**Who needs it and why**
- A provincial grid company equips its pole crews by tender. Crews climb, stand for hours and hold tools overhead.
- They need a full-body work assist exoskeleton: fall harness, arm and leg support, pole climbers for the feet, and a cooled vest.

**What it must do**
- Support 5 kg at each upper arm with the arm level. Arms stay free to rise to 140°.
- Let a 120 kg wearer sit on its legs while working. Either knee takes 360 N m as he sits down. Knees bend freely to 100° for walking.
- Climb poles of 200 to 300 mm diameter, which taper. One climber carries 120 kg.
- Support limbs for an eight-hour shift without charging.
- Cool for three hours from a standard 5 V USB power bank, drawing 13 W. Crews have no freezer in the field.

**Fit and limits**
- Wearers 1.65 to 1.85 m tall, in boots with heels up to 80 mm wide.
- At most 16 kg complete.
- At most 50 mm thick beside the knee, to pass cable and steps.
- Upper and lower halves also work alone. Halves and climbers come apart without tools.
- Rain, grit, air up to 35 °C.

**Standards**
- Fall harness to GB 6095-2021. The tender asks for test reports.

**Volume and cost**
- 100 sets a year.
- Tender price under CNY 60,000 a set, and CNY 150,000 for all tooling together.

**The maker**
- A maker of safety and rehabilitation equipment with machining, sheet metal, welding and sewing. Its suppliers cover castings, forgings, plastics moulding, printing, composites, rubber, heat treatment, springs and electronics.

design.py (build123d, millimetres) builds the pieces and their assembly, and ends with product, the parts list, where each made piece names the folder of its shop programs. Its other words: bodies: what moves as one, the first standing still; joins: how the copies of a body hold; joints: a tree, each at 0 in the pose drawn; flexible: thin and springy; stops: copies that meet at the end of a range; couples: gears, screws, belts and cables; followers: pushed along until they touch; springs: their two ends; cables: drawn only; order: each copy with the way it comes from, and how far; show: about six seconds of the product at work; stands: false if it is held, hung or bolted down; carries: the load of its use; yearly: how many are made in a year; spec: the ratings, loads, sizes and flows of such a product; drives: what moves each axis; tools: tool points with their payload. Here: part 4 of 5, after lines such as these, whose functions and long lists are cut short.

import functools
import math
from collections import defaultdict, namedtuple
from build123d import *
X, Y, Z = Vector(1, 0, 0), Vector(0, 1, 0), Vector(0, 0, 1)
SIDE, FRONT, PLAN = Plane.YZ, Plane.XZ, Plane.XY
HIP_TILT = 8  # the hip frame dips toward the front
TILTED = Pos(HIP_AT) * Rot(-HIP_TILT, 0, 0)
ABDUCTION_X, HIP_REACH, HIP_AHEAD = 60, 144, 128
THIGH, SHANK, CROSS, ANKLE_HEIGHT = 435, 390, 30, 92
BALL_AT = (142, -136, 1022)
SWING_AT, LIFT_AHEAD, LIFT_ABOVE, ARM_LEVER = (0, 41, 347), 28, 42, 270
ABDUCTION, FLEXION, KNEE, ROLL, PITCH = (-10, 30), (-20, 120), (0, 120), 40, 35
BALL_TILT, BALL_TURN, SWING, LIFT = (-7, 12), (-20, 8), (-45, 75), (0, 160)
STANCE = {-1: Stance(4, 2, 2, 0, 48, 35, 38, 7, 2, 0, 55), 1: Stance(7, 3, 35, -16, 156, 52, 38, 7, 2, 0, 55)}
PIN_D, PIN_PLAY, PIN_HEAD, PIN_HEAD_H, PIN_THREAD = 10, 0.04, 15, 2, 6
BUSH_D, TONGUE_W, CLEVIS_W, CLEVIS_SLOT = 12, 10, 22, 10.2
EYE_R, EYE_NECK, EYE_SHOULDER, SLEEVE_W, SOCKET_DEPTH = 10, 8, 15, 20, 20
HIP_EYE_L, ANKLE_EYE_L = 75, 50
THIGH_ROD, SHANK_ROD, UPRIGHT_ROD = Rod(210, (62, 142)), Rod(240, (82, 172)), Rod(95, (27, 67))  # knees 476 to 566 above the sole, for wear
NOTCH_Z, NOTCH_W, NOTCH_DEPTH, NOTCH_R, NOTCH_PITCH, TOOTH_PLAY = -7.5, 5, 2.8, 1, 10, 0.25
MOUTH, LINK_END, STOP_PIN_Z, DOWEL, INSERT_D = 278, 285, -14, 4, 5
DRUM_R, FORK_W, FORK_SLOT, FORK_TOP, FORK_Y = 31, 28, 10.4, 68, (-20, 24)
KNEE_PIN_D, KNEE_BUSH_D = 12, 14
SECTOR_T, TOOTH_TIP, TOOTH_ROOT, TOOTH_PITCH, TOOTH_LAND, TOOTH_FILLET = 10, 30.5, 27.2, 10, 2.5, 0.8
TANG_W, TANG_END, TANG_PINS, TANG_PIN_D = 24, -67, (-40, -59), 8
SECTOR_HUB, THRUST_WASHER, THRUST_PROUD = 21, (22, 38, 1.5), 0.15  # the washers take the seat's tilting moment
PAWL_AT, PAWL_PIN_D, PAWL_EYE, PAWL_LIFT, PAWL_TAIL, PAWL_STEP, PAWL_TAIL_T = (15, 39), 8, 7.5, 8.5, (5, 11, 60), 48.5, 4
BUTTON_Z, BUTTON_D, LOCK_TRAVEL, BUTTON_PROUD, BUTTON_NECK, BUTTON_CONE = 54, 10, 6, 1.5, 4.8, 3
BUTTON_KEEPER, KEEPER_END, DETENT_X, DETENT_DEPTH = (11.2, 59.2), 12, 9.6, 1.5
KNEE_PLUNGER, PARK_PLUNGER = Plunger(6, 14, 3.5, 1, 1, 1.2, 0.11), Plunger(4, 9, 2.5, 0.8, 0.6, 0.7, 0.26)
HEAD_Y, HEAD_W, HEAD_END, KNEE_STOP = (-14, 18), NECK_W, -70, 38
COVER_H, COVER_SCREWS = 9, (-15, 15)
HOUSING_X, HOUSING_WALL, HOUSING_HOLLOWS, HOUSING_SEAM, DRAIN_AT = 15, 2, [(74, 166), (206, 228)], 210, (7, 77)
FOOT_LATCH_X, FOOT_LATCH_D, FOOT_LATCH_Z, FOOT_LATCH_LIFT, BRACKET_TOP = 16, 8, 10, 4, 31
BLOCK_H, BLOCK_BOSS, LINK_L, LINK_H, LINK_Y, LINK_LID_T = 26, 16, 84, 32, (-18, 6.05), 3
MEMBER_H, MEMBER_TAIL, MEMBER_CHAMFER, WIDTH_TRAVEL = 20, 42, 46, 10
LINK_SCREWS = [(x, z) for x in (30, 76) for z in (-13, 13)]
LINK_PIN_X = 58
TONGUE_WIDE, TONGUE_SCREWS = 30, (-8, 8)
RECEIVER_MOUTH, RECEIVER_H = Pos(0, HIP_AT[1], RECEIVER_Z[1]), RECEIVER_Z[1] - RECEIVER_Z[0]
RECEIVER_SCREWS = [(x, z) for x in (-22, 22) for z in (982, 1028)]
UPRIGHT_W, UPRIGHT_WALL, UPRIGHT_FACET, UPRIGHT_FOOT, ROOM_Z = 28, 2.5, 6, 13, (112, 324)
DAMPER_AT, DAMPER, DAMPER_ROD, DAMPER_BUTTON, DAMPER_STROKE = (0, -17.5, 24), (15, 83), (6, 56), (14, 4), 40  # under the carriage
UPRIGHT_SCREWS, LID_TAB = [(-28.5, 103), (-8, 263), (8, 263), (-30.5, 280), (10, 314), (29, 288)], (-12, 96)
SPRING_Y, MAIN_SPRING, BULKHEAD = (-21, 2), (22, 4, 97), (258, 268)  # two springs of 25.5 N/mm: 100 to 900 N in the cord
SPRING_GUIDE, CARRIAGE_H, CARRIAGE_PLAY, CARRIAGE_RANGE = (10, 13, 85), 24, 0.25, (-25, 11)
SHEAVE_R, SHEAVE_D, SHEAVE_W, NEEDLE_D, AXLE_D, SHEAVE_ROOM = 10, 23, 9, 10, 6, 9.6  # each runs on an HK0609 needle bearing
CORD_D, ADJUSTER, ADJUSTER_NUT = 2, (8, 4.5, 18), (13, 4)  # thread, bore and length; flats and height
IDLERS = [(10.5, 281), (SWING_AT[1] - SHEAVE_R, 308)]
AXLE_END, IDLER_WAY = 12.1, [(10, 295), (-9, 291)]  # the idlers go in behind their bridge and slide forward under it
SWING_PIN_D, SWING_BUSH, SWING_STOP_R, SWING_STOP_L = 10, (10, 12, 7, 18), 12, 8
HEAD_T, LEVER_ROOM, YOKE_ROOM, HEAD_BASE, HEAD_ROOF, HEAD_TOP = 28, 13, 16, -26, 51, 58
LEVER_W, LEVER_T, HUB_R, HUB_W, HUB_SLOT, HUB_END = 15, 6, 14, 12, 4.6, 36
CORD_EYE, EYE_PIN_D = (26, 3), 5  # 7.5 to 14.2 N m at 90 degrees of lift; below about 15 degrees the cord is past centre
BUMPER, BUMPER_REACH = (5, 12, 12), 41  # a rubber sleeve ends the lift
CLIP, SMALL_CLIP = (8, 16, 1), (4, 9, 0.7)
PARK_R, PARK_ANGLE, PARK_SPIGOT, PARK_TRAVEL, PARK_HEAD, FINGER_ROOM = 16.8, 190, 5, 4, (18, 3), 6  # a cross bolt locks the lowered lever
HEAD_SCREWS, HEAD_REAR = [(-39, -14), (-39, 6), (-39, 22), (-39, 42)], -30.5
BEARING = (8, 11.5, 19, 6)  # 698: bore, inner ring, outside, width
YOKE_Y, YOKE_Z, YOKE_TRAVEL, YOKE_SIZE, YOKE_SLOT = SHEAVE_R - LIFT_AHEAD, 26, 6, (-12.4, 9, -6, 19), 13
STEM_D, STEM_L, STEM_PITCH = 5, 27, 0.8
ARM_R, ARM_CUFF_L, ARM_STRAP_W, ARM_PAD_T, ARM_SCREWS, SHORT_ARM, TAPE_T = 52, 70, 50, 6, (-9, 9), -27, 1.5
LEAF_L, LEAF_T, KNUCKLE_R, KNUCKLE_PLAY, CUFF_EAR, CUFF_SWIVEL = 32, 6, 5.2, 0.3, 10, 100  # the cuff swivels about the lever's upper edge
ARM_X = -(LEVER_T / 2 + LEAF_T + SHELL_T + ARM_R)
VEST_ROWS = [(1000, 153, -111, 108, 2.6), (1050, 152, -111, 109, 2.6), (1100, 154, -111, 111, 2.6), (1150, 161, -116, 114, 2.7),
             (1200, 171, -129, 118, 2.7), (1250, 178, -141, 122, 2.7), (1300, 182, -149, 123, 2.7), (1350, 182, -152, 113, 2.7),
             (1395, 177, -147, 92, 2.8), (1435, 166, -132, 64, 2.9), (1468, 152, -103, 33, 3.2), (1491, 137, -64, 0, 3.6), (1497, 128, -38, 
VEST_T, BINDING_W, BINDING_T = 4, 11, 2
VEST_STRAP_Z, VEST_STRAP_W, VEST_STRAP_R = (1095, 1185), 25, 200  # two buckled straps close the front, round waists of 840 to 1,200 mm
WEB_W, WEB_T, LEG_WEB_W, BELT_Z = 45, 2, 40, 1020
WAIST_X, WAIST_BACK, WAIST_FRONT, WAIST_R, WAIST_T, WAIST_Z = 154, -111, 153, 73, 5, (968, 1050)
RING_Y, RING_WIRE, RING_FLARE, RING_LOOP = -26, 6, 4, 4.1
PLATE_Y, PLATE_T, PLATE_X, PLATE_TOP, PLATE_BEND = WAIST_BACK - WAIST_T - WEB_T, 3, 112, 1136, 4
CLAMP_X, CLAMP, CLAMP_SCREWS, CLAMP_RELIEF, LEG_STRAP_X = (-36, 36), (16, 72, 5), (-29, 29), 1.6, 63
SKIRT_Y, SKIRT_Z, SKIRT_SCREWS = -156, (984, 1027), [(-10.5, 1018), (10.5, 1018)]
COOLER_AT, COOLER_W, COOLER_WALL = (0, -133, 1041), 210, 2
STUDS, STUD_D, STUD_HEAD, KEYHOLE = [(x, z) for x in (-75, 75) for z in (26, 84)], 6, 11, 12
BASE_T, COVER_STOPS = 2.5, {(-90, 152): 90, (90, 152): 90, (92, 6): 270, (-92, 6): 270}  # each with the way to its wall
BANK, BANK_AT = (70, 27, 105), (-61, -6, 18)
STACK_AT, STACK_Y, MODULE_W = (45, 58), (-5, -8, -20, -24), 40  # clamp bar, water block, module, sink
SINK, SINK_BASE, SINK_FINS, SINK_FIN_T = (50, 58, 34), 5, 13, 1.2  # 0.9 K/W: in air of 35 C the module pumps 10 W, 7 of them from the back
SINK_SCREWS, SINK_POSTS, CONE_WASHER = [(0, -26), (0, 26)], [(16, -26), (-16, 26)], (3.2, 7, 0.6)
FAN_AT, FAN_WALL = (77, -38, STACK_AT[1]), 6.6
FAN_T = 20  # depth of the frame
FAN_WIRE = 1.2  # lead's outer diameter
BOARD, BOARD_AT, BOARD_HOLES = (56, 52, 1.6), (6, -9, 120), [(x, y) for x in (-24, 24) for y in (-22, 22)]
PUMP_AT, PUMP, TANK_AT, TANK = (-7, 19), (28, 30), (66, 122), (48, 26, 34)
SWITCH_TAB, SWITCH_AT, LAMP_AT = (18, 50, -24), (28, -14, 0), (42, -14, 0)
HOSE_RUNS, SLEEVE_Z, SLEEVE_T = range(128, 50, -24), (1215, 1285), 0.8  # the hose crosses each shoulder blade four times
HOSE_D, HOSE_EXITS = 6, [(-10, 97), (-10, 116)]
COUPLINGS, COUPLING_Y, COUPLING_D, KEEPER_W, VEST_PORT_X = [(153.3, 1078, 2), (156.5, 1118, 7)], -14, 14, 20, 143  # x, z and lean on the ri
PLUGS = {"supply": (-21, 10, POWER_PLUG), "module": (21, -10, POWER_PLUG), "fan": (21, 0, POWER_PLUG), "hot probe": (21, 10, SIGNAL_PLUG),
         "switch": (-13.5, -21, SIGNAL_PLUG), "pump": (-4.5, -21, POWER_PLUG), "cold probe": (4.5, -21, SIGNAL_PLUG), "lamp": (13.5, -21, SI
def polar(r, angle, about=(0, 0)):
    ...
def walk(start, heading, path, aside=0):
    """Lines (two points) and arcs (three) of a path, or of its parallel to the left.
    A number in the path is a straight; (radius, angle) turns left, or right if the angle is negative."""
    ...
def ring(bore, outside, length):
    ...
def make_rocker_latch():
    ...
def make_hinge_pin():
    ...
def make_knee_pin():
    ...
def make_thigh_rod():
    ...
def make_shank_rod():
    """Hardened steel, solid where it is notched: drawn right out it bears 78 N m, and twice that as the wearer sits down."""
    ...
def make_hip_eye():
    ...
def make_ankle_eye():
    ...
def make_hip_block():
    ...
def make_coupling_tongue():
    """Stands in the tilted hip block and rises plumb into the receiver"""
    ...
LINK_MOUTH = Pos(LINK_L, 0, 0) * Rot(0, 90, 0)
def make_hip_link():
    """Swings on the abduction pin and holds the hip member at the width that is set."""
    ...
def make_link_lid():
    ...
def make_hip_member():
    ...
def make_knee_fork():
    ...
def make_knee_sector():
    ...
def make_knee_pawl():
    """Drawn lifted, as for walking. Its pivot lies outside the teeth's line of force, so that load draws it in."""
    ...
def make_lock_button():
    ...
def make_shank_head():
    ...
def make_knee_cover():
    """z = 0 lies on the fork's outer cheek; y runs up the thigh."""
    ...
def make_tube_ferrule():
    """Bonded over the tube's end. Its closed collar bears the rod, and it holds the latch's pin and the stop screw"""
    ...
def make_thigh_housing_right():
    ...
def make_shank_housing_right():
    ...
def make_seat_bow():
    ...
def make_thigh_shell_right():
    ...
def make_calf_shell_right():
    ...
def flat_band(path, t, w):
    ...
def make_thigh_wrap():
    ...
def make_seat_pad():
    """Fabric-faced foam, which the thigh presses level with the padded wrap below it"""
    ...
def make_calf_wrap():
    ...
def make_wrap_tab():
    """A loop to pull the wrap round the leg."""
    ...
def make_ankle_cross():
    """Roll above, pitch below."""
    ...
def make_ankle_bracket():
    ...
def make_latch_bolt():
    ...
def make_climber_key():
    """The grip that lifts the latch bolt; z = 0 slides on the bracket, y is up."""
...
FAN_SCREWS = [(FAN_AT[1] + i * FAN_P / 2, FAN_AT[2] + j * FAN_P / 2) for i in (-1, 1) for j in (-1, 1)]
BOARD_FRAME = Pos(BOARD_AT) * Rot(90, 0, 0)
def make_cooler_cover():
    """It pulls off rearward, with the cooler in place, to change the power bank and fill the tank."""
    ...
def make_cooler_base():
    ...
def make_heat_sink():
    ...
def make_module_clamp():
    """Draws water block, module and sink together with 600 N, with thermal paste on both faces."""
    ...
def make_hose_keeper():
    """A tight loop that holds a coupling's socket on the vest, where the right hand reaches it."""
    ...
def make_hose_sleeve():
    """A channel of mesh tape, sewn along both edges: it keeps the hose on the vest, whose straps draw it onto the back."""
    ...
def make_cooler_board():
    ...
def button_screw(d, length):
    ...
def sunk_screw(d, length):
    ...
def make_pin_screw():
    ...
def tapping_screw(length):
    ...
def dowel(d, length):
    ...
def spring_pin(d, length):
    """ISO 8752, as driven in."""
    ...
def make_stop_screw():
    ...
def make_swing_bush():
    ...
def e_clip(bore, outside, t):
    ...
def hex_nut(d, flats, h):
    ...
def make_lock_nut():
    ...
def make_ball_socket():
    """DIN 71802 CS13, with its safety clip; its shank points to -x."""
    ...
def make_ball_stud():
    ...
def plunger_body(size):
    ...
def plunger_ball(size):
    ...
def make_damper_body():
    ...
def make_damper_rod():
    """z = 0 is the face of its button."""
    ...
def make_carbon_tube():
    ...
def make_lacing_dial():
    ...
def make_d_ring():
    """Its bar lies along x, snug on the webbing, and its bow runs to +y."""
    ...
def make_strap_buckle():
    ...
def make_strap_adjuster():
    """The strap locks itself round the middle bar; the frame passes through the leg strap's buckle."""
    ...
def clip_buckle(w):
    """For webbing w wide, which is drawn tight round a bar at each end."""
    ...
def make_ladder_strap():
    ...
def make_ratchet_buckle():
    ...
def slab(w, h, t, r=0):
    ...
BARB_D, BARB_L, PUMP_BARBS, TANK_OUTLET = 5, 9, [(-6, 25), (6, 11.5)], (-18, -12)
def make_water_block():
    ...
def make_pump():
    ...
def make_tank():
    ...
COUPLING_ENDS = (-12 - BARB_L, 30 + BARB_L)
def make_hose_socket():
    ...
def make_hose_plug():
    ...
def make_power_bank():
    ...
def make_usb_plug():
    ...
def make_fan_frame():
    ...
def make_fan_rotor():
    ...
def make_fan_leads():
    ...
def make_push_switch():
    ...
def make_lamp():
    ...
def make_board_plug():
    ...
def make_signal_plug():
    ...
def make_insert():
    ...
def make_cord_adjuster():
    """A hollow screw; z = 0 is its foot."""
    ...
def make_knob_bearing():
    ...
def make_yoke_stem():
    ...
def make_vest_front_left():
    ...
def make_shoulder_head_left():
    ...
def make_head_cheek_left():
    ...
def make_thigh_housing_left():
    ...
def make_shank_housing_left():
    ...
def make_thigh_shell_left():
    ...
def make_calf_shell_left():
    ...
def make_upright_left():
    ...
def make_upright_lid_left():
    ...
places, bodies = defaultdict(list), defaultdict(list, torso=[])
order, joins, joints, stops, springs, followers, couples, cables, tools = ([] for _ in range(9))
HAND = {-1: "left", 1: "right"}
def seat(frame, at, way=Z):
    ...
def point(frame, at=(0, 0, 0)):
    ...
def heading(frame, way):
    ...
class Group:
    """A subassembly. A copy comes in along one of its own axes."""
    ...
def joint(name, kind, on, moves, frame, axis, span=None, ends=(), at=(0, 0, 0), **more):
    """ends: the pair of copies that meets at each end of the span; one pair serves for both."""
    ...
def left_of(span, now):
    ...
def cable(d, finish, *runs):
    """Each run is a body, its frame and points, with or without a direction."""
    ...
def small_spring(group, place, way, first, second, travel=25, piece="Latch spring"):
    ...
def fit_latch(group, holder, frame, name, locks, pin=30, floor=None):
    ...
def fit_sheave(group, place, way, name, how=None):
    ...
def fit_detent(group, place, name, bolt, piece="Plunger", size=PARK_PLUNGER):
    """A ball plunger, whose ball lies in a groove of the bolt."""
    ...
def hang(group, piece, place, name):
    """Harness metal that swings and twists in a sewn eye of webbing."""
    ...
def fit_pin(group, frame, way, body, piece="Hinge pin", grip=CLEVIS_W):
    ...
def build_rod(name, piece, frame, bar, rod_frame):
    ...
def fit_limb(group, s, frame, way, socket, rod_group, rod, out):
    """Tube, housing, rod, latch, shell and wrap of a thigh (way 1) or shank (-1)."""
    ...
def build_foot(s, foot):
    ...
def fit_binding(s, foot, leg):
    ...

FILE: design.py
def leg_frames(s, block):
    """Frames down one leg, and the two ankle angles that give the sole its lie."""
    stance = STANCE[s]
    link = block * Pos(s * ABDUCTION_X, 0, 0) * Rot(0, -s * stance.abduction, 0)
    hip = link * Pos(s * HIP_REACH, HIP_AHEAD, 0) * Rot(stance.flexion + HIP_TILT, 0, 0)
    thigh = hip * Pos(0, 0, -THIGH)
    shank = thigh * Rot(-stance.knee, 0, 0)
    up = Vector(heading(shank.inverse(), Z.rotate(Axis.X, stance.sole_pitch)))
    roll, pitch = math.degrees(math.atan2(up.X, up.Z)), -math.degrees(math.asin(up.Y))
    cross = shank * Pos(0, 0, -SHANK) * Rot(0, roll, 0) * Pos(0, 0, -CROSS)
    return link, hip, thigh, shank, cross, cross * Rot(pitch, 0, 0), roll, pitch


TORSO = Pos(0, 0, ANKLE_HEIGHT - leg_frames(-1, TILTED)[5].position.Z)
HIP_FRAME = TORSO * TILTED
CLEAR = {-1: {"right hip abduction": 22, "right knee": 25}, 1: {"left hip abduction": 25}}


def build_leg(s, block, lower):
    side, stance = HAND[s], STANCE[s]
    link, hip, thigh, shank, cross, foot, roll, pitch = leg_frames(s, HIP_FRAME)
    link *= Rot(0, 90 - 90 * s, 0)
    free = {"holds_by": "hand", "lifted": True, "after": CLEAR[s]}  # the wearer's leg holds these joints, not a hand
    astride, apart = (free | {"after": CLEAR[s] | {f"{side} hip abduction": own}} for own in (22, 18 - stance.abduction))

    yoke = Group(f"{side} hip link", f"{side} hip link")
    holder = yoke.put("Hip link", link)
    yoke.put("Hinge bush", seat(link, -Y * TONGUE_W / 2, Y), press=holder)
    member = yoke.put("Hip member", link, Y, body=f"{side} hip")
    width_pin = yoke.put("Stop screw", seat(link, (LINK_PIN_X, LINK_Y[1] + LINK_LID_T, 0), Y), body=f"{side} hip")
    lid = yoke.put("Link lid", link * Pos(0, LINK_Y[1] + LINK_LID_T, 0) * Rot(90, 0, 0), -Z)
    for x, z in LINK_SCREWS:
        yoke.put("Button screw M3x8", seat(link, (x, LINK_Y[1] + LINK_LID_T, z), Y))
    joint(f"{side} hip abduction", "hinge", "pelvis", yoke.body, link, -s * Y, left_of(ABDUCTION, stance.abduction), [(holder, block)], **free)
    latch = fit_latch(yoke, holder, link * LINK_MOUTH, f"{side} width latch", member)
    joint(f"{side} hip width", "slide", yoke.body, f"{side} hip", link, X, [-WIDTH_TRAVEL, WIDTH_TRAVEL], [(width_pin, lid)], (LINK_PIN_X, 0, 0), after=CLEAR[s], holds_by=[latch, member], lifted=True)
    lower.take(yoke, link, X, 40)
    fit_pin(lower, link, -Y, "pelvis")

    leg = Group(f"{side} leg", f"{side} thigh")
    upper_rod, hip_eye, rod = build_rod(f"{side} thigh rod", "Hip eye", hip, "Thigh rod", hip * Pos(0, 0, SOCKET_DEPTH - HIP_EYE_L))
    joint(f"{side} hip flexion", "hinge", f"{side} hip", upper_rod.body, hip, X, left_of(FLEXION, stance.flexion + HIP_TILT), [(hip_eye, member)], **apart)
    fork = leg.put("Knee fork", thigh)
    small_spring(leg, seat(thigh, (0, PAWL_TAIL[1], BUTTON_Z), Y), -Z, f"{side} pawl", leg.body, 50, "Pawl spring")
    pawl = leg.put("Knee pawl", thigh, -Y, 50, body=f"{side} pawl")
    leg.put("Dowel 8x28", seat(thigh, (-FORK_W / 2, *PAWL_AT), X), press=fork)
    button_seat = seat(thigh, (0, 0, BUTTON_Z), s * X)
    button = leg.put("Lock button", button_seat, body=f"{side} knee lock")
    keeper = leg.put("Roll pin 3x24", seat(thigh, (s * BUTTON_KEEPER[0], KEEPER_END, BUTTON_KEEPER[1]), -Y), press=fork)
    ball = fit_detent(leg, seat(thigh, (-s * DETENT_X, BUTTON_D / 2 + 0.1, BUTTON_Z), -Y), f"{side} detent", button, "Knee plunger", KNEE_PLUNGER)
    joint(f"{side} knee lock", "slide", leg.body, f"{side} knee lock", button_seat, -Z, [0, LOCK_TRAVEL], [(button, keeper)], holds_by=[ball, button])
    joint(f"{side} pawl", "hinge", leg.body, f"{side} pawl", thigh, X, [0, PAWL_LIFT], at=(0, *PAWL_AT))
    fit_limb(leg, s, thigh, 1, fork, upper_rod, rod, THIGH - MOUTH - HIP_EYE_L + SOCKET_DEPTH)

    calf, ankle = Group(f"{side} shank", f"{side} shank"), shank * Pos(0, 0, -SHANK)
    lower_rod, ankle_eye, rod = build_rod(f"{side} shank rod", "Ankle eye", ankle * Rot(0, 180, 90), "Shank rod", ankle * Rot(0, 180, 0) * Pos(0, 0, SOCKET_DEPTH - ANKLE_EYE_L))
    head = calf.put("Shank head", shank)
    sector = calf.put("Knee sector", shank, Z, 60)
    calf.put("Knee bush", seat(shank, -X * SECTOR_T / 2, X), press=sector)
    for out in (-1, 1):
        calf.put("Knee washer", seat(shank, out * X * (SECTOR_T / 2 + THRUST_PROUD - THRUST_WASHER[2]), out * X), glue=sector)
    followers.append({"joint": f"{side} pawl", "between": [pawl, button, sector], "toward": 1})
    for z in TANG_PINS:
        calf.put("Dowel 8x26", seat(shank, (-HEAD_W / 2, 0, z), X), press=head)
    joint(f"{side} knee", "hinge", leg.body, calf.body, thigh, -X, left_of(KNEE, stance.knee), [(head, fork)], **astride)
    fit_limb(calf, s, shank, -1, head, lower_rod, rod, SHANK - MOUTH - ANKLE_EYE_L + SOCKET_DEPTH)
    leg.take(calf, thigh, -Z, 70)
    fit_pin(leg, thigh, s * X, leg.body, "Knee pin", FORK_W)
    cover = thigh * Plane(s * X * FORK_W / 2, x_dir=s * Y, z_dir=s * X).location
    leg.put("Knee cover", cover)
    for y in COVER_SCREWS:
        leg.put("Button screw M3x12", cover * Pos(0, y, COVER_H - 4))

    knuckle = leg.put("Ankle cross", cross, -Z, body=f"{side} ankle")
    fit_pin(leg, ankle, -Y, f"{side} ankle")
    joint(f"{side} ankle roll", "hinge", lower_rod.body, f"{side} ankle", ankle, Y, left_of((-ROLL, ROLL), roll), [(ankle_eye, knuckle)], **free)
    fixture, bracket, climber, key = build_foot(s, foot)
    joint(f"{side} ankle pitch", "hinge", f"{side} ankle", fixture.body, cross, X, left_of((-PITCH, PITCH), pitch), [(bracket, knuckle)], **free)
    leg.take(fixture, cross, -Z, 50)
    fit_pin(leg, cross, s * X, f"{side} ankle")
    fit_binding(s, foot, leg)
    leg.take(climber, foot, s * X, 0, {"path": [heading(foot, s * X * 140), heading(foot, -Z * 30)]})
    leg.steps[-1]["aside"] = {name: heading(foot, Z * FOOT_LATCH_LIFT) for name in key}
    return leg, hip


def build_lower_half():
    lower = Group("lower half", "pelvis")
    block = lower.put("Hip block", HIP_FRAME)
    tongue = lower.put("Coupling tongue", TORSO * RECEIVER_MOUTH, Z.rotate(Axis.X, -HIP_TILT))
    for x in TONGUE_SCREWS:
        lower.put("Sunk screw M5x16", seat(HIP_FRAME, (x, -CLEVIS_W / 2, 2), -Y))
    legs = {s: build_leg(s, block, lower) for s in HAND}
    lower.put("Lower belt", TORSO, how={"in_place": "wound"})
    for x, _ in LOWER_SCREWS:
        place = seat(HIP_FRAME, (x, BLOCK_BOSS + LOWER_T - 0.5, -3), Y)
        lower.put("Washer M4", place)
        lower.put("Button screw M4x12", place * Pos(0, 0, 0.8))
    dial = seat(TORSO, (LOWER_DIAL_X, walk(*LOWER_BELT_PATH)[-1][-1][1] + LOWER_T / 2, sum(LOWER_Z) / 2), Y)
    lower.put("Lacing dial", dial)
    lower.put("Button screw M3x8", seat(dial, -Z * LOWER_T, -Z))
    for rise in (-8, 8):
        cable(1, "black plastic", ("pelvis", Pos(dial.position), [(-10, 1, rise), (-2 * LOWER_DIAL_X, 0.5, rise)]))
    for s, (leg, hip) in reversed(legs.items()):
        lower.take(leg, hip, -Z, 25)
        fit_pin(lower, hip, s * X, f"{HAND[s]} hip")
    return lower, tongue


def build_arm(s, upper):
    side, stance = HAND[s], STANCE[s]
    base = TORSO * Pos(s * BALL_AT[0], *BALL_AT[1:])
    frame = base * Rot(0, 0, -s * stance.turn) * Rot(stance.back, s * stance.lean, 0)
    swing = frame * Pos(SWING_AT) * Rot(0, 0, -s * stance.swing)
    head = swing * Pos(0, LIFT_AHEAD, LIFT_ABOVE)
    lever = head * Rot(stance.lift - 90, 0, 0)
    foot, post, block, top, arm = (f"{side} {name}" for name in ("upright rod", "upright", "carriage", "shoulder", "arm"))
    swivelled = {f"{side} cuff": CUFF_SWIVEL}

    group = Group(f"{side} arm unit", post)
    shell_body = group.put(f"Upright {side}", frame)
    strut = Group(foot, foot)
    rod = strut.put("Upright rod", frame * UPRIGHT_ROD_FRAME)
    strut.unit([("Ball stud", frame), ("Ball socket", base * Rot(0, 0, 90 - 90 * s), "torso")], -Z, 25)
    group.take(strut, frame, -Z, 100)
    stop_seat = seat(frame, (s * HOUSING_X, *UPRIGHT_BORES[-1].at[1:]), s * X)
    group.put("Insert M4", stop_seat, press=shell_body)  # melted into its hole
    stop = group.put("Stop screw", stop_seat)
    latch = fit_latch(group, shell_body, frame * UPRIGHT_MOUTH, f"{side} height latch", rod, 24)
    # The ball gives 18 degrees from plumb all round; toward the wearer the range ends at the vest, which does not bend here
    reach = {"tilt": sorted(s * a for a in BALL_TILT), "lean": sorted(-a for a in BALL_TILT), "turn": sorted(-s * a for a in BALL_TURN)}
    joint(post, "ball", "torso", foot, base, Z, reach, holds_by="hand")
    joint(f"{side} shoulder height", "slide", foot, post, frame, Z, left_of(UPRIGHT_ROD.out, UPRIGHT_ROD.out[0]), [(rod, stop)], (0, 0, UPRIGHT_FOOT), holds_by=[latch, rod])
    group.put("Swing bush", frame * Pos(SWING_AT) * Pos(0, 0, -1), press=shell_body)
    group.put("Swing bush", seat(frame, (*SWING_AT[:2], ROOM_Z[1]), -Z), how={"path": [heading(frame, -Z * 7), heading(frame, -s * X * 30)]}, press=shell_body)
    # The damper takes up the springs' work if the lever is let go: the cuff comes up at 6 m/s at most, and under 2 J of 26 are left for the bumper
    damper, under, pressed_in = f"{side} damper", CARRIAGE_TOP - CARRIAGE_H, DAMPER_AT[2] + DAMPER[1] + DAMPER_BUTTON[1]
    cylinder, button = group.unit([("Damper body", frame * Pos(DAMPER_AT)), ("Damper rod", frame * Pos(*DAMPER_AT[:2], under), damper)],
                                  how={"path": [heading(frame, Z * 92), heading(frame, -s * X * 30)]})
    joins.append([cylinder, shell_body, "glue"])
    joint(damper, "slide", post, damper, frame, Z, left_of((0, DAMPER_STROKE), under - pressed_in), at=(*DAMPER_AT[:2], pressed_in))
    tackle = Group(f"{side} tackle", block)
    carriage = tackle.put("Spring carriage", frame)
    followers.append({"joint": damper, "between": [button, carriage], "toward": 1})
    fit_sheave(tackle, frame * Pos(0, CARRIAGE_Y, CARRIAGE_AXLE) * Rot(0, 90, 0), X, f"{side} carriage sheave")
    tackle.put("Axle 6x20", seat(frame, (-10, CARRIAGE_Y, CARRIAGE_AXLE), X), press=carriage)
    group.take(tackle, frame, -s * X, 35)
    joint(block, "slide", post, block, frame, Z, list(CARRIAGE_RANGE), [(carriage, shell_body)], at=(0, CARRIAGE_Y, CARRIAGE_AXLE))
    for y in SPRING_Y:  # at the lightest setting, with the arm up and the adjuster in, the carriage lands and the cord can be changed
        guided = Group(f"{side} spring {SPRING_Y.index(y) + 1}", block)
        spring = guided.put("Lift spring", frame * Pos(0, y, CARRIAGE_TOP))
        guided.put("Spring guide", frame * Pos(0, y, CARRIAGE_TOP), travel=100, rests=carriage)
        group.take(guided, frame, -s * X, 35)
        springs.append({"copy": spring, "from": [block, point(frame, (0, y, CARRIAGE_TOP))], "to": [post, point(frame, (0, y, BULKHEAD[0]))]})
    anchor, anchor_seat = Group(f"{side} cord anchor", post), frame * Pos(0, *DEAD_END)
    anchor.put("Adjuster nut", anchor_seat)
    anchor.put("Cord adjuster", anchor_seat * Pos(0, 0, -7))
    group.take(anchor, frame, Z, 0, {"path": [heading(frame, Z * 10.2), heading(frame, -s * X * 30)]})
    for k, at in reversed(list(enumerate(IDLERS, 1))):  # the upper idler first, with a draw line for the cord
        way = [Vector(0, *p) for p in (at, *IDLER_WAY)]
        moves = [*(b - a for a, b in zip(way, way[1:])), -s * X * 30]
        fit_sheave(group, seat(frame, (0, *at), -s * X), Z, f"{side} idler {k}", {"path": [heading(frame, move) for move in moves]})
        group.put("Axle 6x24", seat(frame, (s * 12, *at), -s * X))

    housing_group = Group(f"{side} head", top)
    case = housing_group.put(f"Shoulder head {side}", head)
    housing_group.put("Swing pin", swing, -Z, press=case)
    swing_stop = housing_group.put("Dowel 4x16", head * Pos(s * SWING_STOP[0], SWING_STOP[1], -LIFT_ABOVE - SWING_STOP_L), -Z, press=case)
    slider, yoke_frame = Group(f"{side} yoke", f"{side} yoke"), head * Pos(0, YOKE_Y, YOKE_Z)
    yoke = slider.put("Sheave yoke", yoke_frame)
    fit_sheave(slider, yoke_frame * Rot(0, 90, 0), X, f"{side} yoke sheave")
    slider.put("Axle 6x16", seat(yoke_frame, -X * YOKE_ROOM / 2, X), press=yoke)
    housing_group.take(slider, head, s * X, 30)
    stem = housing_group.put("Yoke stem", yoke_frame * Pos(0, 0, YOKE_SLOT + STEM_L), body=slider.body, glue=yoke)
    housing_group.put("Knob bearing", head * Pos(0, YOKE_Y, HEAD_TOP))
    knob = housing_group.put("Torque knob", head * Pos(0, YOKE_Y, HEAD_TOP), body=f"{side} knob")
    housing_group.put("Roll pin 3x24", seat(head, (2 - HEAD_T / 2, *KNOB_KEEPER), X), press=case)
    blade = Group(f"{side} lever", arm)
    bar = blade.put("Arm lever", lever)
    blade.put("Dowel 5x12", seat(lever, (-HUB_W / 2, *CORD_EYE), X), press=bar)
    for out in (-1, 1):
        shaft = blade.put("Lift journal", seat(lever, out * X * HUB_W / 2, out * X), press=bar)
        place = seat(lever, out * X * LEVER_ROOM / 2, out * X)
        inner, _ = blade.unit([("Bearing inner ring", place), ("Bearing outer ring", place, top)], Z, 15)
        joins.append([inner, shaft, "press"])
    housing_group.take(blade, head, s * X, 35)
    housing_group.put("Dowel 5x20", seat(head, (-s * 10, *BUMPER_AT), s * X))
    bumper = housing_group.put("Lift bumper", seat(head, (-s * BUMPER[2] / 2, *BUMPER_AT), s * X))
    side_plate, park, park_seat = Group(f"{side} cheek", top), f"{side} park bolt", seat(head, (0, *PARK_AT), s * X)
    cheek = side_plate.put(f"Head cheek {side}", head)
    bolt = side_plate.put("Park bolt", park_seat, body=park)
    ball = fit_detent(side_plate, head * Pos(s * PARK_DETENT, PARK_AT[0], PARK_AT[1] - BUTTON_D / 2 - 0.1), f"{side} park detent", bolt)
    housing_group.take(side_plate, head, s * X, 35)
    for at in HEAD_SCREWS:
        housing_group.put("Sunk screw M3x14", seat(head, (s * HEAD_T / 2, *at), s * X))
    clip = housing_group.put("Small E-clip", park_seat * Pos(0, 0, -HEAD_T / 2 - SMALL_CLIP[2]), -X, 14, body=park)
    joint(park, "slide", top, park, park_seat, -Z, [0, PARK_TRAVEL], [(clip, case), (bolt, cheek)], holds_by=[ball, bolt],
          after=swivelled | {f"{side} lift": LIFT[0] - stance.lift})
    group.take(housing_group, frame, Z, 40)
    group.put("E-clip", frame * Pos(*SWING_AT[:2], ROOM_Z[1] - 2.15) * Rot(0, 0, 90 - 90 * s), -X, body=top)
    group.put(f"Upright lid {side}", frame, -s * X, 15)
    for at in UPRIGHT_SCREWS:
        group.put("Tapping screw 13", seat(frame, (-s * (UPRIGHT_W / 2 - 2), *at), -s * X), travel=20)
    cuff_frame, cuff = lever * Pos(s * ARM_X, ARM_LEVER, 0) * Rot(0, 0, 90 - 90 * s), Group(f"{side} cuff", f"{side} cuff")
    trough = cuff.put("Arm cuff", cuff_frame)
    leaf = cuff.put("Cuff leaf", cuff_frame, X, body=arm)
    for out in (-1, 1):
        cuff.put("Roll pin 4x20", seat(cuff_frame, (KNUCKLE[0], out * (LEAF_L / 2 - CUFF_EAR), KNUCKLE[1]), out * Y), body=arm, press=leaf)
    cuff.put("Arm pad", cuff_frame * Rot(90, 0, 0), Z, 80, glue=trough)
    cuff.put("Hook tape", cuff_frame * Rot(90, 0, 0), how={"in_place": "wound"}, glue=trough)
    cuff.put("Arm strap", cuff_frame * Rot(90, 0, 0), how={"in_place": "wound"}, sew=trough)  # by a tape through the slot
    tools.append({"on": trough, "at": point(cuff_frame), "payload_kg": 5})
    group.take(cuff, lever, -s * X, 20)
    for y in ARM_SCREWS:
        group.put("Button screw M4x12", seat(lever, (s * LEVER_T / 2, ARM_LEVER + y, 0), s * X), body=arm)
    upper.take(group, base, s * X, 60)
    upper.put("Button screw M8x12", seat(TORSO, (s * (PLATE_X - PLATE_T), *BALL_AT[1:]), -s * X), travel=14)

    # The wearer's arm in the cuff holds ball, swing, lift and swivel, not a hand, and turns the swivel as it comes down
    joint(f"{side} swing", "hinge", post, top, swing, -s * Z, left_of(SWING, stance.swing), [(swing_stop, shell_body)], holds_by="hand", after={f"{side} lift": 75})
    joint(f"{side} lift", "hinge", top, arm, head, X, left_of(LIFT, stance.lift), [(bar, case), (bar, bumper)], holds_by="hand", after=swivelled)
    joint(cuff.body, "hinge", arm, cuff.body, cuff_frame, Y, [0, CUFF_SWIVEL], [(trough, leaf), (trough, bar)], (KNUCKLE[0], 0, KNUCKLE[1]), holds_by="hand")
    turns = YOKE_TRAVEL / STEM_PITCH * 360
    joint(f"{side} knob", "hinge", top, f"{side} knob", head, -Z, [-turns, turns], at=(0, YOKE_Y, HEAD_TOP))
    joint(slider.body, "slide", top, slider.body, yoke_frame, Z, [-YOKE_TRAVEL, YOKE_TRAVEL], [(yoke, case)])
    couples.extend([{"follows": slider.body, "drive": f"{side} knob", "ratio": STEM_PITCH / 360, "between": [stem, knob]},
                    {"follows": block, "drive": f"{side} lift", "ratio": -0.13, "cable": True}])  # the mean of a crank's changing ratio
    (y1, z1), (y2, z2), r, eye_r = *IDLERS, SHEAVE_R, (EYE_PIN_D + CORD_D) / 2
    # The cord is polyethylene braid of 4 kN, doubled: its bight is hitched to the lever's pin, and its ends are threaded through and knotted on the adjuster
    for x in (-CORD_D / 2, CORD_D / 2):
        low = ((x, CARRIAGE_Y, CARRIAGE_AXLE - r), Y)
        cable(CORD_D, "grey plastic", (post, frame, [((x, DEAD_END[0], DEAD_END[1] + 15), -Z), ((x, DEAD_END[0], BULKHEAD[0]), -Z)]),
              (block, frame, [((x, CARRIAGE_Y - r, CARRIAGE_AXLE), -Z), low]))  # the standing part
        cable(CORD_D, "grey plastic", (block, frame, [low, ((x, CARRIAGE_Y + r, CARRIAGE_AXLE), Z)]),  # the hauling part
              (post, frame, [((x, y1 - r, z1), Z), ((x, *polar(r, 107, IDLERS[0])), (0, *polar(1, 17))), ((x, *polar(r, -73, IDLERS[1])), (0, *polar(1, 17))), ((x, y2 + r, z2), Z)]),
              (slider.body, yoke_frame, [((x, -r, 0), Z), ((x, 0, r), Y), ((x, *polar(r, 37)), (0, *polar(1, -53)))]),
              (arm, lever, [((x, *polar(eye_r, a, CORD_EYE)), (0, *polar(1, a - 90))) for a in (60, -30, -120)]))
    cable(2, "black plastic", (top, head, [(0, -47.5, 36)]), (post, frame, [(0, -14, 308.5)]))  # elastic that centres the head
    for drop in (0, 12):  # elastic cords tie the head to the vest
        cable(3, "black rubber", (top, head, [((-s * HEAD_T / 2, -38, 44 - drop), (-s, 0, 0.3))]), ("torso", TORSO, [((s * 118, -121 - drop / 3, 1428 - drop), (-s, 0.4, -0.4))]))


COUPLING_FRAMES = [TORSO * Pos(x, COUPLING_Y, z) * Rot(0, lean, 0) * Plane(X * COUPLING_D / 2, x_dir=Z, z_dir=Y).location for x, z, lean in COUPLINGS]


def strap_eye(route, bends=1):
    """The frame of the bar in the loop at a strap's end, so many bends before its tip."""
    at, half, normal = webbing_runs(*route, LEG_WEB_W)[-2 * bends][0]
    return TORSO * Plane(at + normal * BUCKLE_LOOP, x_dir=-half, z_dir=normal).location

def build_harness():
    """Every seam that bears a fall joins webbing to webbing: a W pattern of 200 stitches in bonded polyester thread of 95 N, for 22 kN.
    All is sewn before any stiff part is fitted."""
    upper = Group("upper half", "torso")
    sewn = {"in_place": "threaded"}
    pad = upper.put("Waist pad", TORSO)
    for s, side in HAND.items():
        hang(upper, "D-ring", TORSO * Pos(s * (FLANK_X + WEB_T + RING_LOOP), RING_Y, BELT_Z) * Rot(0, 0, -s * RING_FLARE) * Rot(0, 90 * s, 0), f"{side} side ring")
    belt = upper.put("Rear belt", TORSO * Pos(0, 0, BELT_Z), how=sewn, sew=pad)
    upper.put("Belt buckle", TORSO * FRONT_BELT_FRAME * Pos(0, WAIST_FRONT + WAIST_T + WEB_T / 2 + BUCKLE_LOOP), Y)
    for s in HAND:
        front = upper.put("Front belt", TORSO * FRONT_BELT_FRAME * Rot(0, 90 - 90 * s, 0), how=sewn, sew=pad)
        upper.put("Flank strap", TORSO * Pos(0, 0, BELT_Z) * Rot(0, 90 - 90 * s, 0), how=sewn, sew=[belt, front, pad])

    vest = Group("vest", "torso")
    panel_back = vest.put("Vest back", TORSO)
    halves = [vest.put(f"Vest front {side}", TORSO, Y, sew=panel_back) for side in HAND.values()]
    for z in VEST_STRAP_Z:
        level = TORSO * Pos(0, vest_row(z)[2], z)
        vest.put("Vest buckle", level * Pos(0, BUCKLE_LOOP), Y)
        for s, half in zip(HAND, halves):
            vest.put("Vest strap", level * Rot(0, 90 - 90 * s, 0), how=sewn, sew=half)
    for x in (s * run for s in HAND for run in HOSE_RUNS):
        (low, high), beside = (Vector(lining(x, z, 0)) for z in SLEEVE_Z), [Vector(lining(x + k, sum(SLEEVE_Z) / 2, 0)) for k in (-1, 1)]
        inward = (high - low).cross(beside[1] - beside[0])
        vest.put("Hose sleeve", TORSO * Plane((low + high) / 2, x_dir=inward.cross(high - low), z_dir=high - low).location, Y, 15, sew=panel_back)
    for place in COUPLING_FRAMES:
        keeper = vest.put("Hose keeper", place * Pos(0, -COUPLING_D / 2, 0), Y, sew=panel_back)
        socket, _ = vest.unit([("Hose socket", place), ("Hose plug", place)], Z, 60)
        joins.append([socket, keeper, "clamp"])
    upper.take(vest, TORSO, Z, 160)
    hang(upper, "D-ring", TORSO * Pos(0, *BACK_RING) * Rot(-90, 180, 0), "fall ring")
    spine = upper.put("Back strap", TORSO * SIDE.location, how=sewn, sew=[belt, panel_back])
    upper.put("Belt buckle", TORSO * Pos(0, CHEST_Y + BUCKLE_LOOP, CHEST_Z), how={"path": [[0, -110, 0], [0, 0, 240]]})
    for (s, side), half in zip(HAND.items(), halves):
        hang(upper, "Strap adjuster", strap_eye(shoulder_route(s), 2) * Rot(35, 0, 0), f"{side} adjuster")
        hang(upper, "Strap buckle", strap_eye(leg_route(s)), f"{HAND[-s]} leg buckle")
        brace = upper.put(f"Shoulder strap {side}", TORSO, how=sewn, sew=[spine, panel_back, half])
        upper.put("Chest strap", TORSO * Pos(0, 0, CHEST_Z) * Rot(0, 90 - 90 * s, 0), how=sewn, sew=brace)
    for x in CLAMP_X:
        upper.put("Belt clamp", TORSO * Pos(x, PLATE_Y, BELT_Z) * Rot(-90, 0, 0), how={"path": [[0, 2, 0], [0, 0, 70], [0, -30, 0]]})

    back = Group("lumbar frame", "torso")
    back.put("Lumbar plate", TORSO)
    housing_group = Group("receiver", "torso")
    receiver = housing_group.put("Coupling receiver", TORSO * RECEIVER_MOUTH)
    latch = fit_latch(housing_group, receiver, TORSO * RECEIVER_MOUTH, "coupling latch", "Coupling tongue-1")
    back.take(housing_group, TORSO, -Y, 40)
    for x, z in PLATE_STUDS:
        back.put("Cooler stud", seat(TORSO, (x, PLATE_REAR, z), -Y))
    for x, z in RECEIVER_SCREWS + PLATE_STUDS:
        back.put("Sunk screw M4x10", seat(TORSO, (x, PLATE_Y, z), Y))
    upper.take(back, TORSO, -Y, 40)
    for x in CLAMP_X:
        for z in CLAMP_SCREWS:
            upper.put("Button screw M4x8", seat(TORSO, (x, PLATE_REAR, BELT_Z + z), -Y))
    for s in HAND:
        build_arm(s, upper)
    upper.put("Lumbar cover", TORSO, -Y)
    for x, z in SKIRT_SCREWS:
        upper.put("Button screw M3x12", seat(TORSO, (x, RECEIVER_REAR - 5, z), -Y))
    return upper, latch


COOLER = TORSO * Pos(COOLER_AT)


def build_cooler():
    def rearward(x, y, z):
        return COOLER * Pos(x, y, z) * Rot(90, 0, 0)

    group, (x, z) = Group("cooler", "torso"), STACK_AT
    base = group.put("Cooler base", COOLER)
    group.put("Push switch", seat(COOLER, SWITCH_AT, -Z), -Z, 10.5)
    group.put("Switch nut", seat(COOLER, SWITCH_AT, -Z))
    group.put("Lamp", seat(COOLER, Vector(LAMP_AT) + Z * (COOLER_WALL + 1), -Z), -Z, 10, glue=base)
    stack = Group("cooling stack", "torso")
    sink = stack.put("Heat sink", rearward(x, STACK_Y[3], z))
    stack.put("Cooling module", rearward(x, STACK_Y[2], z), -Z)
    water = stack.put("Water block", rearward(x, STACK_Y[1], z), -Z)
    stack.put("Module clamp", rearward(x, STACK_Y[0], z), -Z)
    for u, v in SINK_SCREWS:
        place = seat(COOLER, (x + u, STACK_Y[0], z + v), Y)
        stack.put("Cone washer", place)
        stack.put("Button screw M3x25", place * Pos(0, 0, CONE_WASHER[2]))
    group.take(stack, COOLER, -Y, 70)
    for u, v in SINK_POSTS:
        group.put("Button screw M3x30", seat(COOLER, (x + u, 0, z + v), Y))
    group.put("Thermal cut-out", COOLER * Pos(x - 13, -30, z + SINK[1] / 2), -Y, glue=sink)
    group.put("Thermistor", COOLER * Pos(x + 15, -30, z + SINK[1] / 2), -Y, glue=sink)
    group.put("Thermistor", COOLER * Plane((x - MODULE_W / 2, -15, z), x_dir=Z, z_dir=-X).location, travel=12, glue=water)
    fan = COOLER * Plane(Vector(FAN_AT) + X * FAN_T, x_dir=Y, z_dir=-X).location
    group.unit([("Fan frame", fan), ("Fan rotor", fan, "fan"), ("Fan leads", fan)], -Z, 25)
    joint("fan", "hinge", "torso", "fan", fan, Z)
    for at in FAN_SCREWS:
        group.put("Tapping screw 25", seat(COOLER, (FAN_AT[0] + FAN_T, *at), X))
    group.put("Pump", rearward(PUMP_AT[0], -BASE_T, PUMP_AT[1]), glue=base)
    group.put("Tank", rearward(TANK_AT[0], -BASE_T, TANK_AT[1]), glue=base)
    fitted = Group("fitted board", "torso")
    board = fitted.put("Cooler board", COOLER * BOARD_FRAME)
    for *at, kind in PLUGS.values():
        fitted.put(kind.piece, COOLER * BOARD_FRAME * Pos(*at, BOARD[2]), solder=board)
    group.take(fitted, COOLER, -Y, 50)
    for at in BOARD_HOLES:
        group.put("Tapping screw 9", COOLER * BOARD_FRAME * Pos(*at, BOARD[2]))
    bank_frame = COOLER * Pos(BANK_AT) * Rot(0, 0, 180)
    bank = group.put("Power bank", bank_frame, Y)
    group.put("USB plug", bank_frame * Pos(15, 10, BANK[2]) * Rot(0, 0, 180), Z, 15, press=bank)  # the socket's spring catches hold it
    group.put("Cooler cover", COOLER, -Y, 70, snap=base)
    joins.extend([base, f"Cooler stud-{k + 1}", "snap"] for k in range(len(STUDS)))
    return group


def lead(d, colour, *points):
    cable(d, f"{colour} plastic", ("torso", COOLER, points))


def pole(plug, k):
    u, v, kind = PLUGS[plug]
    return point(BOARD_FRAME, (u + (k - 0.5) * kind.pitch, v, BOARD[2] + kind.height)), Y


def lead_pair(plug, d, start, way, apart, *route):
    """Both leads of a part, side by side to its plug on the board."""
    for k, colour in enumerate(("red", "black")):
        lead(d, colour, (Vector(start) + apart * (k - 0.5), way), *((x + (k - 0.5) * 2 * d, y, z) for x, y, z in route), pole(plug, k))


def wire_cooler():
    lead_pair("supply", 1.6, (-62, -16, 128.5), X, Z * 2, (-46, -24, 131), (-28, -34, 131))
    lead(1.6, "red", ((25, -22, 76), -X), (16, -24, 80), (15, -29, 87), ((22, -30, 89), X))  # module to cut-out
    lead(1.6, "red", ((42, -30, 89), X), (47, -38, 92), (36, -42, 104), (27, -32, 110), pole("module", 0))
    lead(1.6, "black", ((25, -22, 40), -X), (17, -23, 46), (17, -21, 70), (21, -21, 88), (28, -29, 103), pole("module", 1))
    lead_pair("fan", 1.2, (FAN_AT[0] + FAN_T - FAN_WIRE / 2, FAN_AT[1], FAN_AT[2] + 32), Z, Y * FAN_WIRE, (90, -42, 97), (70, -52, 96), (42, -53, 96), (35, -46, 108), (30, -31, 119))
    lead_pair("hot probe", 1, (56, -30, 88.5), -X, Y * 2, (52, -42, 90), (40, -46, 100), (36, -38, 118), (31, -31, 128))
    lead_pair("cold probe", 1, (22, -15, 58), -X, Z * 2, (13, -22, 60), (10, -29, 76), (10.5, -29, 93))
    lead_pair("pump", 1.2, (PUMP_AT[0], -BASE_T - PUMP[1], PUMP_AT[1]), -Y, X * 2.4, (-6, -40, 28), (-5, -34, 70), (1.5, -29, 93))
    lead_pair("switch", 1, (SWITCH_AT[0], SWITCH_AT[1] - 0.3, 17.5), -Y, X * 4, (24, -32, 17.5), (8, -45, 22), (-4, -50, 44), (-6, -34, 82), (-7.5, -29, 95))
    lead_pair("lamp", 1, (*LAMP_AT[:2], 7), Z, X * 2.5, (40, -22, 13), (22, -26, 12), (15, -34, 30), (15, -36, 70), (18, -36, 88), (19.5, -29, 97))
    cable(1.5, "black plastic", ("torso", COOLER, [((-40, -BASE_T, 140), -Y), (-52, -30, 136), (-60, -46, 118), ((-61, -48, 102), -Z)]))  # the cover's lanyard


def vest_row(z):
    below, above = next(pair for pair in zip(VEST_ROWS, VEST_ROWS[1:]) if pair[1][0] > z)
    return [a + (b - a) * (z - below[0]) / (above[0] - below[0]) for a, b in zip(below[1:], above[1:])]


def lining(x, z, off=HOSE_D / 2):
    """Where a hose lies on the inside of the vest's back."""
    (half, rear, front, n), inset = vest_row(z), VEST_T + off
    return x, (front + rear) / 2 - ((front - rear) / 2 - inset) * (1 - abs(x / (half - inset)) ** n) ** (1 / n), z


def pipe_cooler():
    """Silicone hose: tank, pump, water block, the loop in the vest, and back to the tank"""
    def hose(*points):
        cable(HOSE_D, "white rubber", ("torso", COOLER, points))

    def end(k, which, way):
        return "torso", COUPLING_FRAMES[k], [((0, 0, COUPLING_ENDS[which]), way)]

    outlet = (TANK_AT[0] + TANK_OUTLET[0], -BASE_T - TANK[1] - BARB_L, TANK_AT[1] + TANK_OUTLET[1])
    suction, delivery = ((PUMP_AT[0] + u, -BASE_T - v, PUMP_AT[1] + PUMP[0] / 2 - 4 + BARB_L) for u, v in PUMP_BARBS)
    cold, warm = ((STACK_AT[0] - MODULE_W / 2 - BARB_L, STACK_Y[1] - 6, STACK_AT[1] + v) for v in (-10, 10))
    hose((outlet, -Y), (32, -54, 112), (4, -53, 102), (-13, -38, 72), (suction, -Z))
    hose((delivery, Z), (warm, X))
    inside = [[(cold, -X), (4, -28, 49), (4, -44, 64), (9, -46, 86), (28, -36, 97), (62, -16, 97)], [((TANK_AT[0] + TANK[0] / 2 + BARB_L, *HOSE_EXITS[1]), X)]]
    for k, (x, z, _) in enumerate(COUPLINGS):  # a slack loop lets the cooler come off its studs before it is uncoupled
        slack = [(116, -122, z + 48), (128, -96, z + 36), (x - 2, -58, z + 24), (x + 12, -14, z + 20), (x + 20, 28, z + 22), (x + 16, 46, z + 10)]
        cable(HOSE_D, "black rubber", ("torso", COOLER, [*inside[k], ((COOLER_W / 2, *HOSE_EXITS[k]), X)]), ("torso", TORSO, slack), end(k, 1, -Z))
    (_, low, _), (_, high, _), side = *COUPLINGS, []
    for k, x in enumerate(HOSE_RUNS):  # up and down through the sleeves
        way = (-1) ** k
        first, last = SLEEVE_Z[::way]
        side += [(x, first - 15 * way), (x, first), (x, last), (x, last + 15 * way), (x + HOSE_RUNS.step / 2, last + 28 * way)]
    side[-1:] = [(50, high + 14), (20, high - 6)]
    loop = [(116, low), (0, low), (-100, low), (-118, high), *((-x, z) for x, z in side), *side[::-1], (122, high + 40), (116, high + 10)]
    ports = [[(x, -48, z), (VEST_PORT_X - 8, -50, z)] for x, z, _ in COUPLINGS]
    cable(HOSE_D, "black rubber", end(0, 0, -Z), ("torso", TORSO, [*ports[0], *(lining(*p) for p in loop), *ports[1][::-1]]), end(1, 0, Z))


def build():
    whole, latch = build_harness()
    whole.take(build_cooler(), COOLER, Z, 0, {"path": [[0, 0, KEYHOLE], [0, -90, 0]]})
    wire_cooler()
    pipe_cooler()
    lower, tongue = build_lower_half()
    whole.take(lower, TORSO, -Z, 75)
    whole.steps[-1]["aside"] = {latch: [0, -NOTCH_DEPTH - 0.7, 0]}  # the tongue's ramp rocks the latch
    joint("waist coupling", "slide", "torso", "pelvis", TORSO * RECEIVER_MOUTH, -Z, [0, 70], [(tongue, "Coupling receiver-1"), None], comes_out=True, holds_by=[latch, tongue], lifted=True)
    order.extend(whole.steps)


def copies(name, piece):
    return [place * piece for place in places[name]]


build()

if __name__ == "__main__":
    assembly = Compound(children=[
        *copies("Vest back", make_vest_back()),  # Vest back
        *copies("Vest front left", make_vest_front_left()),  # Vest front left
        *copies("Vest front right", make_vest_front_right()),  # Vest front right
        *copies("Waist pad", make_waist_pad()),  # Waist pad
        *copies("Arm pad", make_arm_pad()),  # Arm pad
        *copies("Lower belt", make_lower_belt()),  # Lower belt
        *copies("Thigh wrap", make_thigh_wrap()),  # Thigh wrap
        *copies("Seat pad", make_seat_pad()),  # Seat pad
        *copies("Wrap tab", make_wrap_tab()),  # Wrap tab
        *copies("Calf wrap", make_calf_wrap()),  # Calf wrap
        *copies("Arm strap", make_arm_strap()),  # Arm strap
        *copies("Rear belt", make_rear_belt()),  # Rear belt
        *copies("Front belt", make_front_belt()),  # Front belt
        *copies("Flank strap", make_flank_strap()),  # Flank strap
        *copies("Hose keeper", make_hose_keeper()),  # Hose keeper
        *copies("Chest strap", make_chest_strap()),  # Chest strap
        *copies("Back strap", make_back_strap()),  # Back strap
        *copies("Shoulder strap left", make_shoulder_strap_left()),  # Shoulder strap left
        *copies("Shoulder strap right", make_shoulder_strap_right()),  # Shoulder strap right
        *copies("Vest strap", make_vest_strap()),  # Vest strap
        *copies("Hose sleeve", make_hose_sleeve()),  # Hose sleeve
        *copies("Lumbar plate", make_lumbar_plate()),  # Lumbar plate
        *copies("Belt clamp", make_belt_clamp()),  # Belt clamp
        *copies("Link lid", make_link_lid()),  # Link lid
        *copies("Coupling receiver", make_coupling_receiver()),  # Coupling receiver
        *copies("Coupling tongue", make_coupling_tongue()),  # Coupling tongue
        *copies("Hip block", make_hip_block()),  # Hip block
        *copies("Hip link", make_hip_link()),  # Hip link
        *copies("Hip member", make_hip_member()),  # Hip member
        *copies("Hip eye", make_hip_eye()),  # Hip eye
        *copies("Ankle eye", make_ankle_eye()),  # Ankle eye
        *copies("Thigh rod", make_thigh_rod()),  # Thigh rod
        *copies("Upright rod", make_upright_rod()),  # Upright rod
        *copies("Seat bow", make_seat_bow()),  # Seat bow
        *copies("Knee fork", make_knee_fork()),  # Knee fork
        *copies("Shank head", make_shank_head()),  # Shank head
        *copies("Tube ferrule", make_tube_ferrule()),  # Tube ferrule
        *copies("Ankle cross", make_ankle_cross()),  # Ankle cross
        *copies("Arm lever", make_arm_lever()),  # Arm lever
        *copies("Cuff leaf", make_cuff_leaf()),  # Cuff leaf
        *copies("Sheave yoke", make_sheave_yoke()),  # Sheave yoke
        *copies("Torque knob", make_torque_knob()),  # Torque knob
        *copies("Cooler stud", make_cooler_stud()),  # Cooler stud
        *copies("Ankle bracket", make_ankle_bracket()),  # Ankle bracket
        *copies("Heel plate", make_heel_plate()),  # Heel plate
        *copies("Wide rail", make_wide_rail()),  # Wide rail
        *copies("Narrow rail", make_narrow_rail()),  # Narrow rail
        *copies("Shoulder head left", make_shoulder_head_left()),  # Shoulder head left
        *copies("Shoulder head right", make_shoulder_head_right()),  # Shoulder head right
        *copies("Head cheek left", make_head_cheek_left()),  # Head cheek left
        *copies("Head cheek right", make_head_cheek_right()),  # Head cheek right
        *copies("Rocker latch", make_rocker_latch()),  # Rocker latch
        *copies("Lock button", make_lock_button()),  # Lock button
        *copies("Park bolt", make_park_bolt()),  # Park bolt
        *copies("Thigh housing left", make_thigh_housing_left()),  # Thigh housing left
        *copies("Thigh housing right", make_thigh_housing_right()),  # Thigh housing right
        *copies("Shank housing left", make_shank_housing_left()),  # Shank housing left
        *copies("Shank housing right", make_shank_housing_right()),  # Shank housing right
        *copies("Thigh shell left", make_thigh_shell_left()),  # Thigh shell left
        *copies("Thigh shell right", make_thigh_shell_right()),  # Thigh shell right
        *copies("Calf shell left", make_calf_shell_left()),  # Calf shell left
        *copies("Calf shell right", make_calf_shell_right()),  # Calf shell right
        *copies("Knee cover", make_knee_cover()),  # Knee cover
        *copies("Upright left", make_upright_left()),  # Upright left
        *copies("Upright right", make_upright_right()),  # Upright right
        *copies("Upright lid left", make_upright_lid_left()),  # Upright lid left
        *copies("Upright lid right", make_upright_lid_right()),  # Upright lid right
        *copies("Arm cuff", make_arm_cuff()),  # Arm cuff
        *copies("Heel cradle", make_heel_cradle()),  # Heel cradle
        *copies("Lumbar cover", make_lumbar_cover()),  # Lumbar cover
        *copies("Cooler cover", make_cooler_cover()),  # Cooler cover
        *copies("Cooler base", make_cooler_base()),  # Cooler base
        *copies("Climber key", make_climber_key()),  # Climber key
        *copies("Hook shoe", make_hook_shoe()),  # Hook shoe
        *copies("Jaw plug", make_jaw_plug()),  # Jaw plug
        *copies("Brace plug", make_brace_plug()),  # Brace plug
        *copies("Hinge pin", make_hinge_pin()),  # Hinge pin
        *copies("Knee pin", make_knee_pin()),  # Knee pin
        *copies("Latch bolt", make_latch_bolt()),  # Latch bolt
        *copies("Swing pin", make_swing_pin()),  # Swing pin
        *copies("Lift journal", make_lift_journal()),  # Lift journal
        *copies("Knee sector", make_knee_sector()),  # Knee sector
        *copies("Knee pawl", make_knee_pawl()),  # Knee pawl
        *copies("Climber hook", make_climber_hook()),  # Climber hook
        *copies("Shank rod", make_shank_rod()),  # Shank rod
        *copies("Climber jaw", make_climber_jaw()),  # Climber jaw
        *copies("Hook guide", make_hook_guide()),  # Hook guide
        *copies("Guide collar", make_guide_collar()),  # Guide collar
        *copies("Jaw gusset", make_jaw_gusset()),  # Jaw gusset
        *copies("Heel brace", make_heel_brace()),  # Heel brace
        *copies("Tread plate", make_tread_plate()),  # Tread plate
        *copies("Hook pad", make_hook_pad()),  # Hook pad
        *copies("Jaw pad", make_jaw_pad()),  # Jaw pad
        *copies("Lift bumper", make_lift_bumper()),  # Lift bumper
        *copies("Spring carriage", make_spring_carriage()),  # Spring carriage
        *copies("Spring guide", make_spring_guide()),  # Spring guide
        *copies("Sheave", make_sheave()),  # Sheave
        *copies("Lift spring", make_lift_spring()),  # Lift spring
        *copies("Latch spring", make_latch_spring()),  # Latch spring
        *copies("Pawl spring", make_pawl_spring()),  # Pawl spring
        *copies("Heat sink", make_heat_sink()),  # Heat sink
        *copies("Module clamp", make_module_clamp()),  # Module clamp
        *copies("Cooler board", make_cooler_board()),  # Cooler board
        *copies("Button screw M3x8", button_screw(3, 8)),  # Button screw M3x8
        *copies("Button screw M3x12", button_screw(3, 12)),  # Button screw M3x12
        *copies("Button screw M3x16", button_screw(3, 16)),  # Button screw M3x16
        *copies("Button screw M3x25", button_screw(3, 25)),  # Button screw M3x25
        *copies("Button screw M3x30", button_screw(3, 30)),  # Button screw M3x30
        *copies("Button screw M4x8", button_screw(4, 8)),  # Button screw M4x8
        *copies("Button screw M4x12", button_screw(4, 12)),  # Button screw M4x12
        *copies("Button screw M8x12", button_screw(8, 12)),  # Button screw M8x12
        *copies("Sunk screw M3x14", sunk_screw(3, 14)),  # Sunk screw M3x14
        *copies("Sunk screw M4x10", sunk_screw(4, 10)),  # Sunk screw M4x10
        *copies("Sunk screw M5x16", sunk_screw(5, 16)),  # Sunk screw M5x16
        *copies("Tapping screw 9", tapping_screw(9.5)),  # Tapping screw 9
        *copies("Tapping screw 13", tapping_screw(13)),  # Tapping screw 13
        *copies("Tapping screw 25", tapping_screw(25)),  # Tapping screw 25
        *copies("Dowel 4x16", dowel(4, 16)),  # Dowel 4x16
        *copies("Dowel 5x12", dowel(5, 12)),  # Dowel 5x12
        *copies("Dowel 5x20", dowel(5, 20)),  # Dowel 5x20
        *copies("Dowel 8x26", dowel(8, 26)),  # Dowel 8x26
        *copies("Dowel 8x28", dowel(8, 28)),  # Dowel 8x28
        *copies("Washer M4", ring(4.3, 9, 0.8)),  # Washer M4
        *copies("Stop screw", make_stop_screw()),  # Stop screw
        *copies("Insert M4", make_insert()),  # Insert M4
        *copies("E-clip", e_clip(*CLIP)),  # E-clip
        *copies("Small E-clip", e_clip(*SMALL_CLIP)),  # Small E-clip
        *copies("Yoke stem", make_yoke_stem()),  # Yoke stem
        *copies("Lock nut M4", make_lock_nut()),  # Lock nut M4
        *copies("Adjuster nut", hex_nut(ADJUSTER[0], *ADJUSTER_NUT)),  # Adjuster nut
        *copies("Bearing inner ring", ring(*BEARING[:2], BEARING[3])),  # Bearing inner ring
        *copies("Bearing outer ring", ring(BEARING[1] + 0.5, *BEARING[2:])),  # Bearing outer ring
        *copies("Pin screw", make_pin_screw()),  # Pin screw
        *copies("Hinge bush", ring(PIN_D, BUSH_D, TONGUE_W)),  # Hinge bush
        *copies("Knee bush", ring(KNEE_PIN_D, KNEE_BUSH_D, SECTOR_T)),  # Knee bush
        *copies("Knee washer", ring(*THRUST_WASHER)),  # Knee washer
        *copies("Cone washer", ring(*CONE_WASHER)),  # Cone washer
        *copies("Swing bush", make_swing_bush()),  # Swing bush
        *copies("Cord adjuster", make_cord_adjuster()),  # Cord adjuster
        *copies("Knob bearing", make_knob_bearing()),  # Knob bearing
        *copies("Needle bearing", ring(AXLE_D, NEEDLE_D, SHEAVE_W)),  # Needle bearing
        *copies("Axle 6x16", dowel(AXLE_D, 16)),  # Axle 6x16
        *copies("Axle 6x20", dowel(AXLE_D, 20)),  # Axle 6x20
        *copies("Axle 6x24", dowel(AXLE_D, 24)),  # Axle 6x24
        *copies("Plunger body", plunger_body(PARK_PLUNGER)),  # Plunger body
        *copies("Plunger ball", plunger_ball(PARK_PLUNGER)),  # Plunger ball
        *copies("Knee plunger body", plunger_body(KNEE_PLUNGER)),  # Knee plunger body
        *copies("Knee plunger ball", plunger_ball(KNEE_PLUNGER)),  # Knee plunger ball
        *copies("Damper body", make_damper_body()),  # Damper body
        *copies("Damper rod", make_damper_rod()),  # Damper rod
        *copies("Ball socket", make_ball_socket()),  # Ball socket
        *copies("Ball stud", make_ball_stud()),  # Ball stud
        *copies("Roll pin 3x24", spring_pin(3, 24)),  # Roll pin 3x24
        *copies("Roll pin 4x20", spring_pin(4, 20)),  # Roll pin 4x20
        *copies("Roll pin 4x24", spring_pin(4, 24)),  # Roll pin 4x24
        *copies("Roll pin 4x30", spring_pin(4, 30)),  # Roll pin 4x30
        *copies("Roll pin 4x32", spring_pin(4, 32)),  # Roll pin 4x32
        *copies("Carbon tube", make_carbon_tube()),  # Carbon tube
        *copies("Lacing dial", make_lacing_dial()),  # Lacing dial
        *copies("D-ring", make_d_ring()),  # D-ring
        *copies("Belt buckle", clip_buckle(LEG_WEB_W)),  # Belt buckle
        *copies("Strap buckle", make_strap_buckle()),  # Strap buckle
        *copies("Strap adjuster", make_strap_adjuster()),  # Strap adjuster
        *copies("Vest buckle", clip_buckle(VEST_STRAP_W)),  # Vest buckle
        *copies("Hook tape", flat_band(HOOK_TAPE_PATH, TAPE_T, ARM_STRAP_W)),  # Hook tape
        *copies("Ladder strap", make_ladder_strap()),  # Ladder strap
        *copies("Ratchet buckle", make_ratchet_buckle()),  # Ratchet buckle
        *copies("Cooling module", slab(MODULE_W, MODULE_W, STACK_Y[2] - STACK_Y[3])),  # Cooling module
        *copies("Water block", make_water_block()),  # Water block
        *copies("Pump", make_pump()),  # Pump
        *copies("Tank", make_tank()),  # Tank
        *copies("Hose socket", make_hose_socket()),  # Hose socket
        *copies("Hose plug", make_hose_plug()),  # Hose plug
        *copies("Power bank", make_power_bank()),  # Power bank
        *copies("USB plug", make_usb_plug()),  # USB plug
        *copies("Fan frame", make_fan_frame()),  # Fan frame
        *copies("Fan rotor", make_fan_rotor()),  # Fan rotor
        *copies("Fan leads", make_fan_leads()),  # Fan leads
        *copies("Thermal cut-out", slab(20, 8, 4, 1)),  # Thermal cut-out
        *copies("Thermistor", slab(8, 4, 3, 1)),  # Thermistor
        *copies("Push switch", make_push_switch()),  # Push switch
        *copies("Switch nut", hex_nut(7, 10, 1.8)),  # Switch nut
        *copies("Lamp", make_lamp()),  # Lamp
        *copies("Board plug", make_board_plug()),  # Board plug
        *copies("Signal plug", make_signal_plug()),  # Signal plug
    ])

ALLOY, SHEET_ALLOY, STAINLESS, ALLOY_STEEL = "aluminium 7075-T6", "aluminium 5052-H32", "stainless steel 420", "alloy steel 42CrMo4"
NYLON, FOAM, CLOTH = "PA12", "foam", "fabric"
GREY_ANODISED, BLACK_ANODISED, ORANGE_ANODISED = "#505154 anodised", "#29292b anodised", "#f0702c anodised"
CLIMBER_PAINT = "#2c2c2e paint"
GRAPHITE, BLACK_NYLON, BLACK_CLOTH, ORANGE_CLOTH = "#3c3d3f plastic", "#252526 plastic", "#242425 fabric", "#b4561f fabric"


def made(material, finish, *names):
    return {name: {"folder": name.lower().replace(" ", "_"), "material": material, "finish": finish} for name in names}


def rated_webbing(path, w, finish=ORANGE_CLOTH):
    """Webbing that bears a fall comes from its weaver with both selvedges and a test certificate, hot-cut to length."""
    length = sum(move[0] * math.radians(abs(move[1])) / math.cos(math.radians(sum(move[2:]))) if isinstance(move, tuple) else move for move in path[-1])
    return {"bought": f"polyester harness webbing {w} x {WEB_T}, woven to width, 22 kN to GB 6095, {length:.0f} long", "material": CLOTH, "finish": finish}


product = {
    "name": "Full-body work assist exoskeleton",
    "yearly": 100,
    "pieces": {
        **made(FOAM, BLACK_CLOTH, "Vest back", "Vest front left", "Vest front right", "Waist pad", "Arm pad", "Thigh wrap", "Calf wrap", "Seat pad"),
        **made(CLOTH, BLACK_CLOTH, "Lower belt", "Arm strap", "Hose keeper", "Vest strap", "Hose sleeve"),
        **made(CLOTH, ORANGE_CLOTH, "Wrap tab"),
        **made(SHEET_ALLOY, BLACK_ANODISED, "Lumbar plate", "Link lid", "Module clamp"),
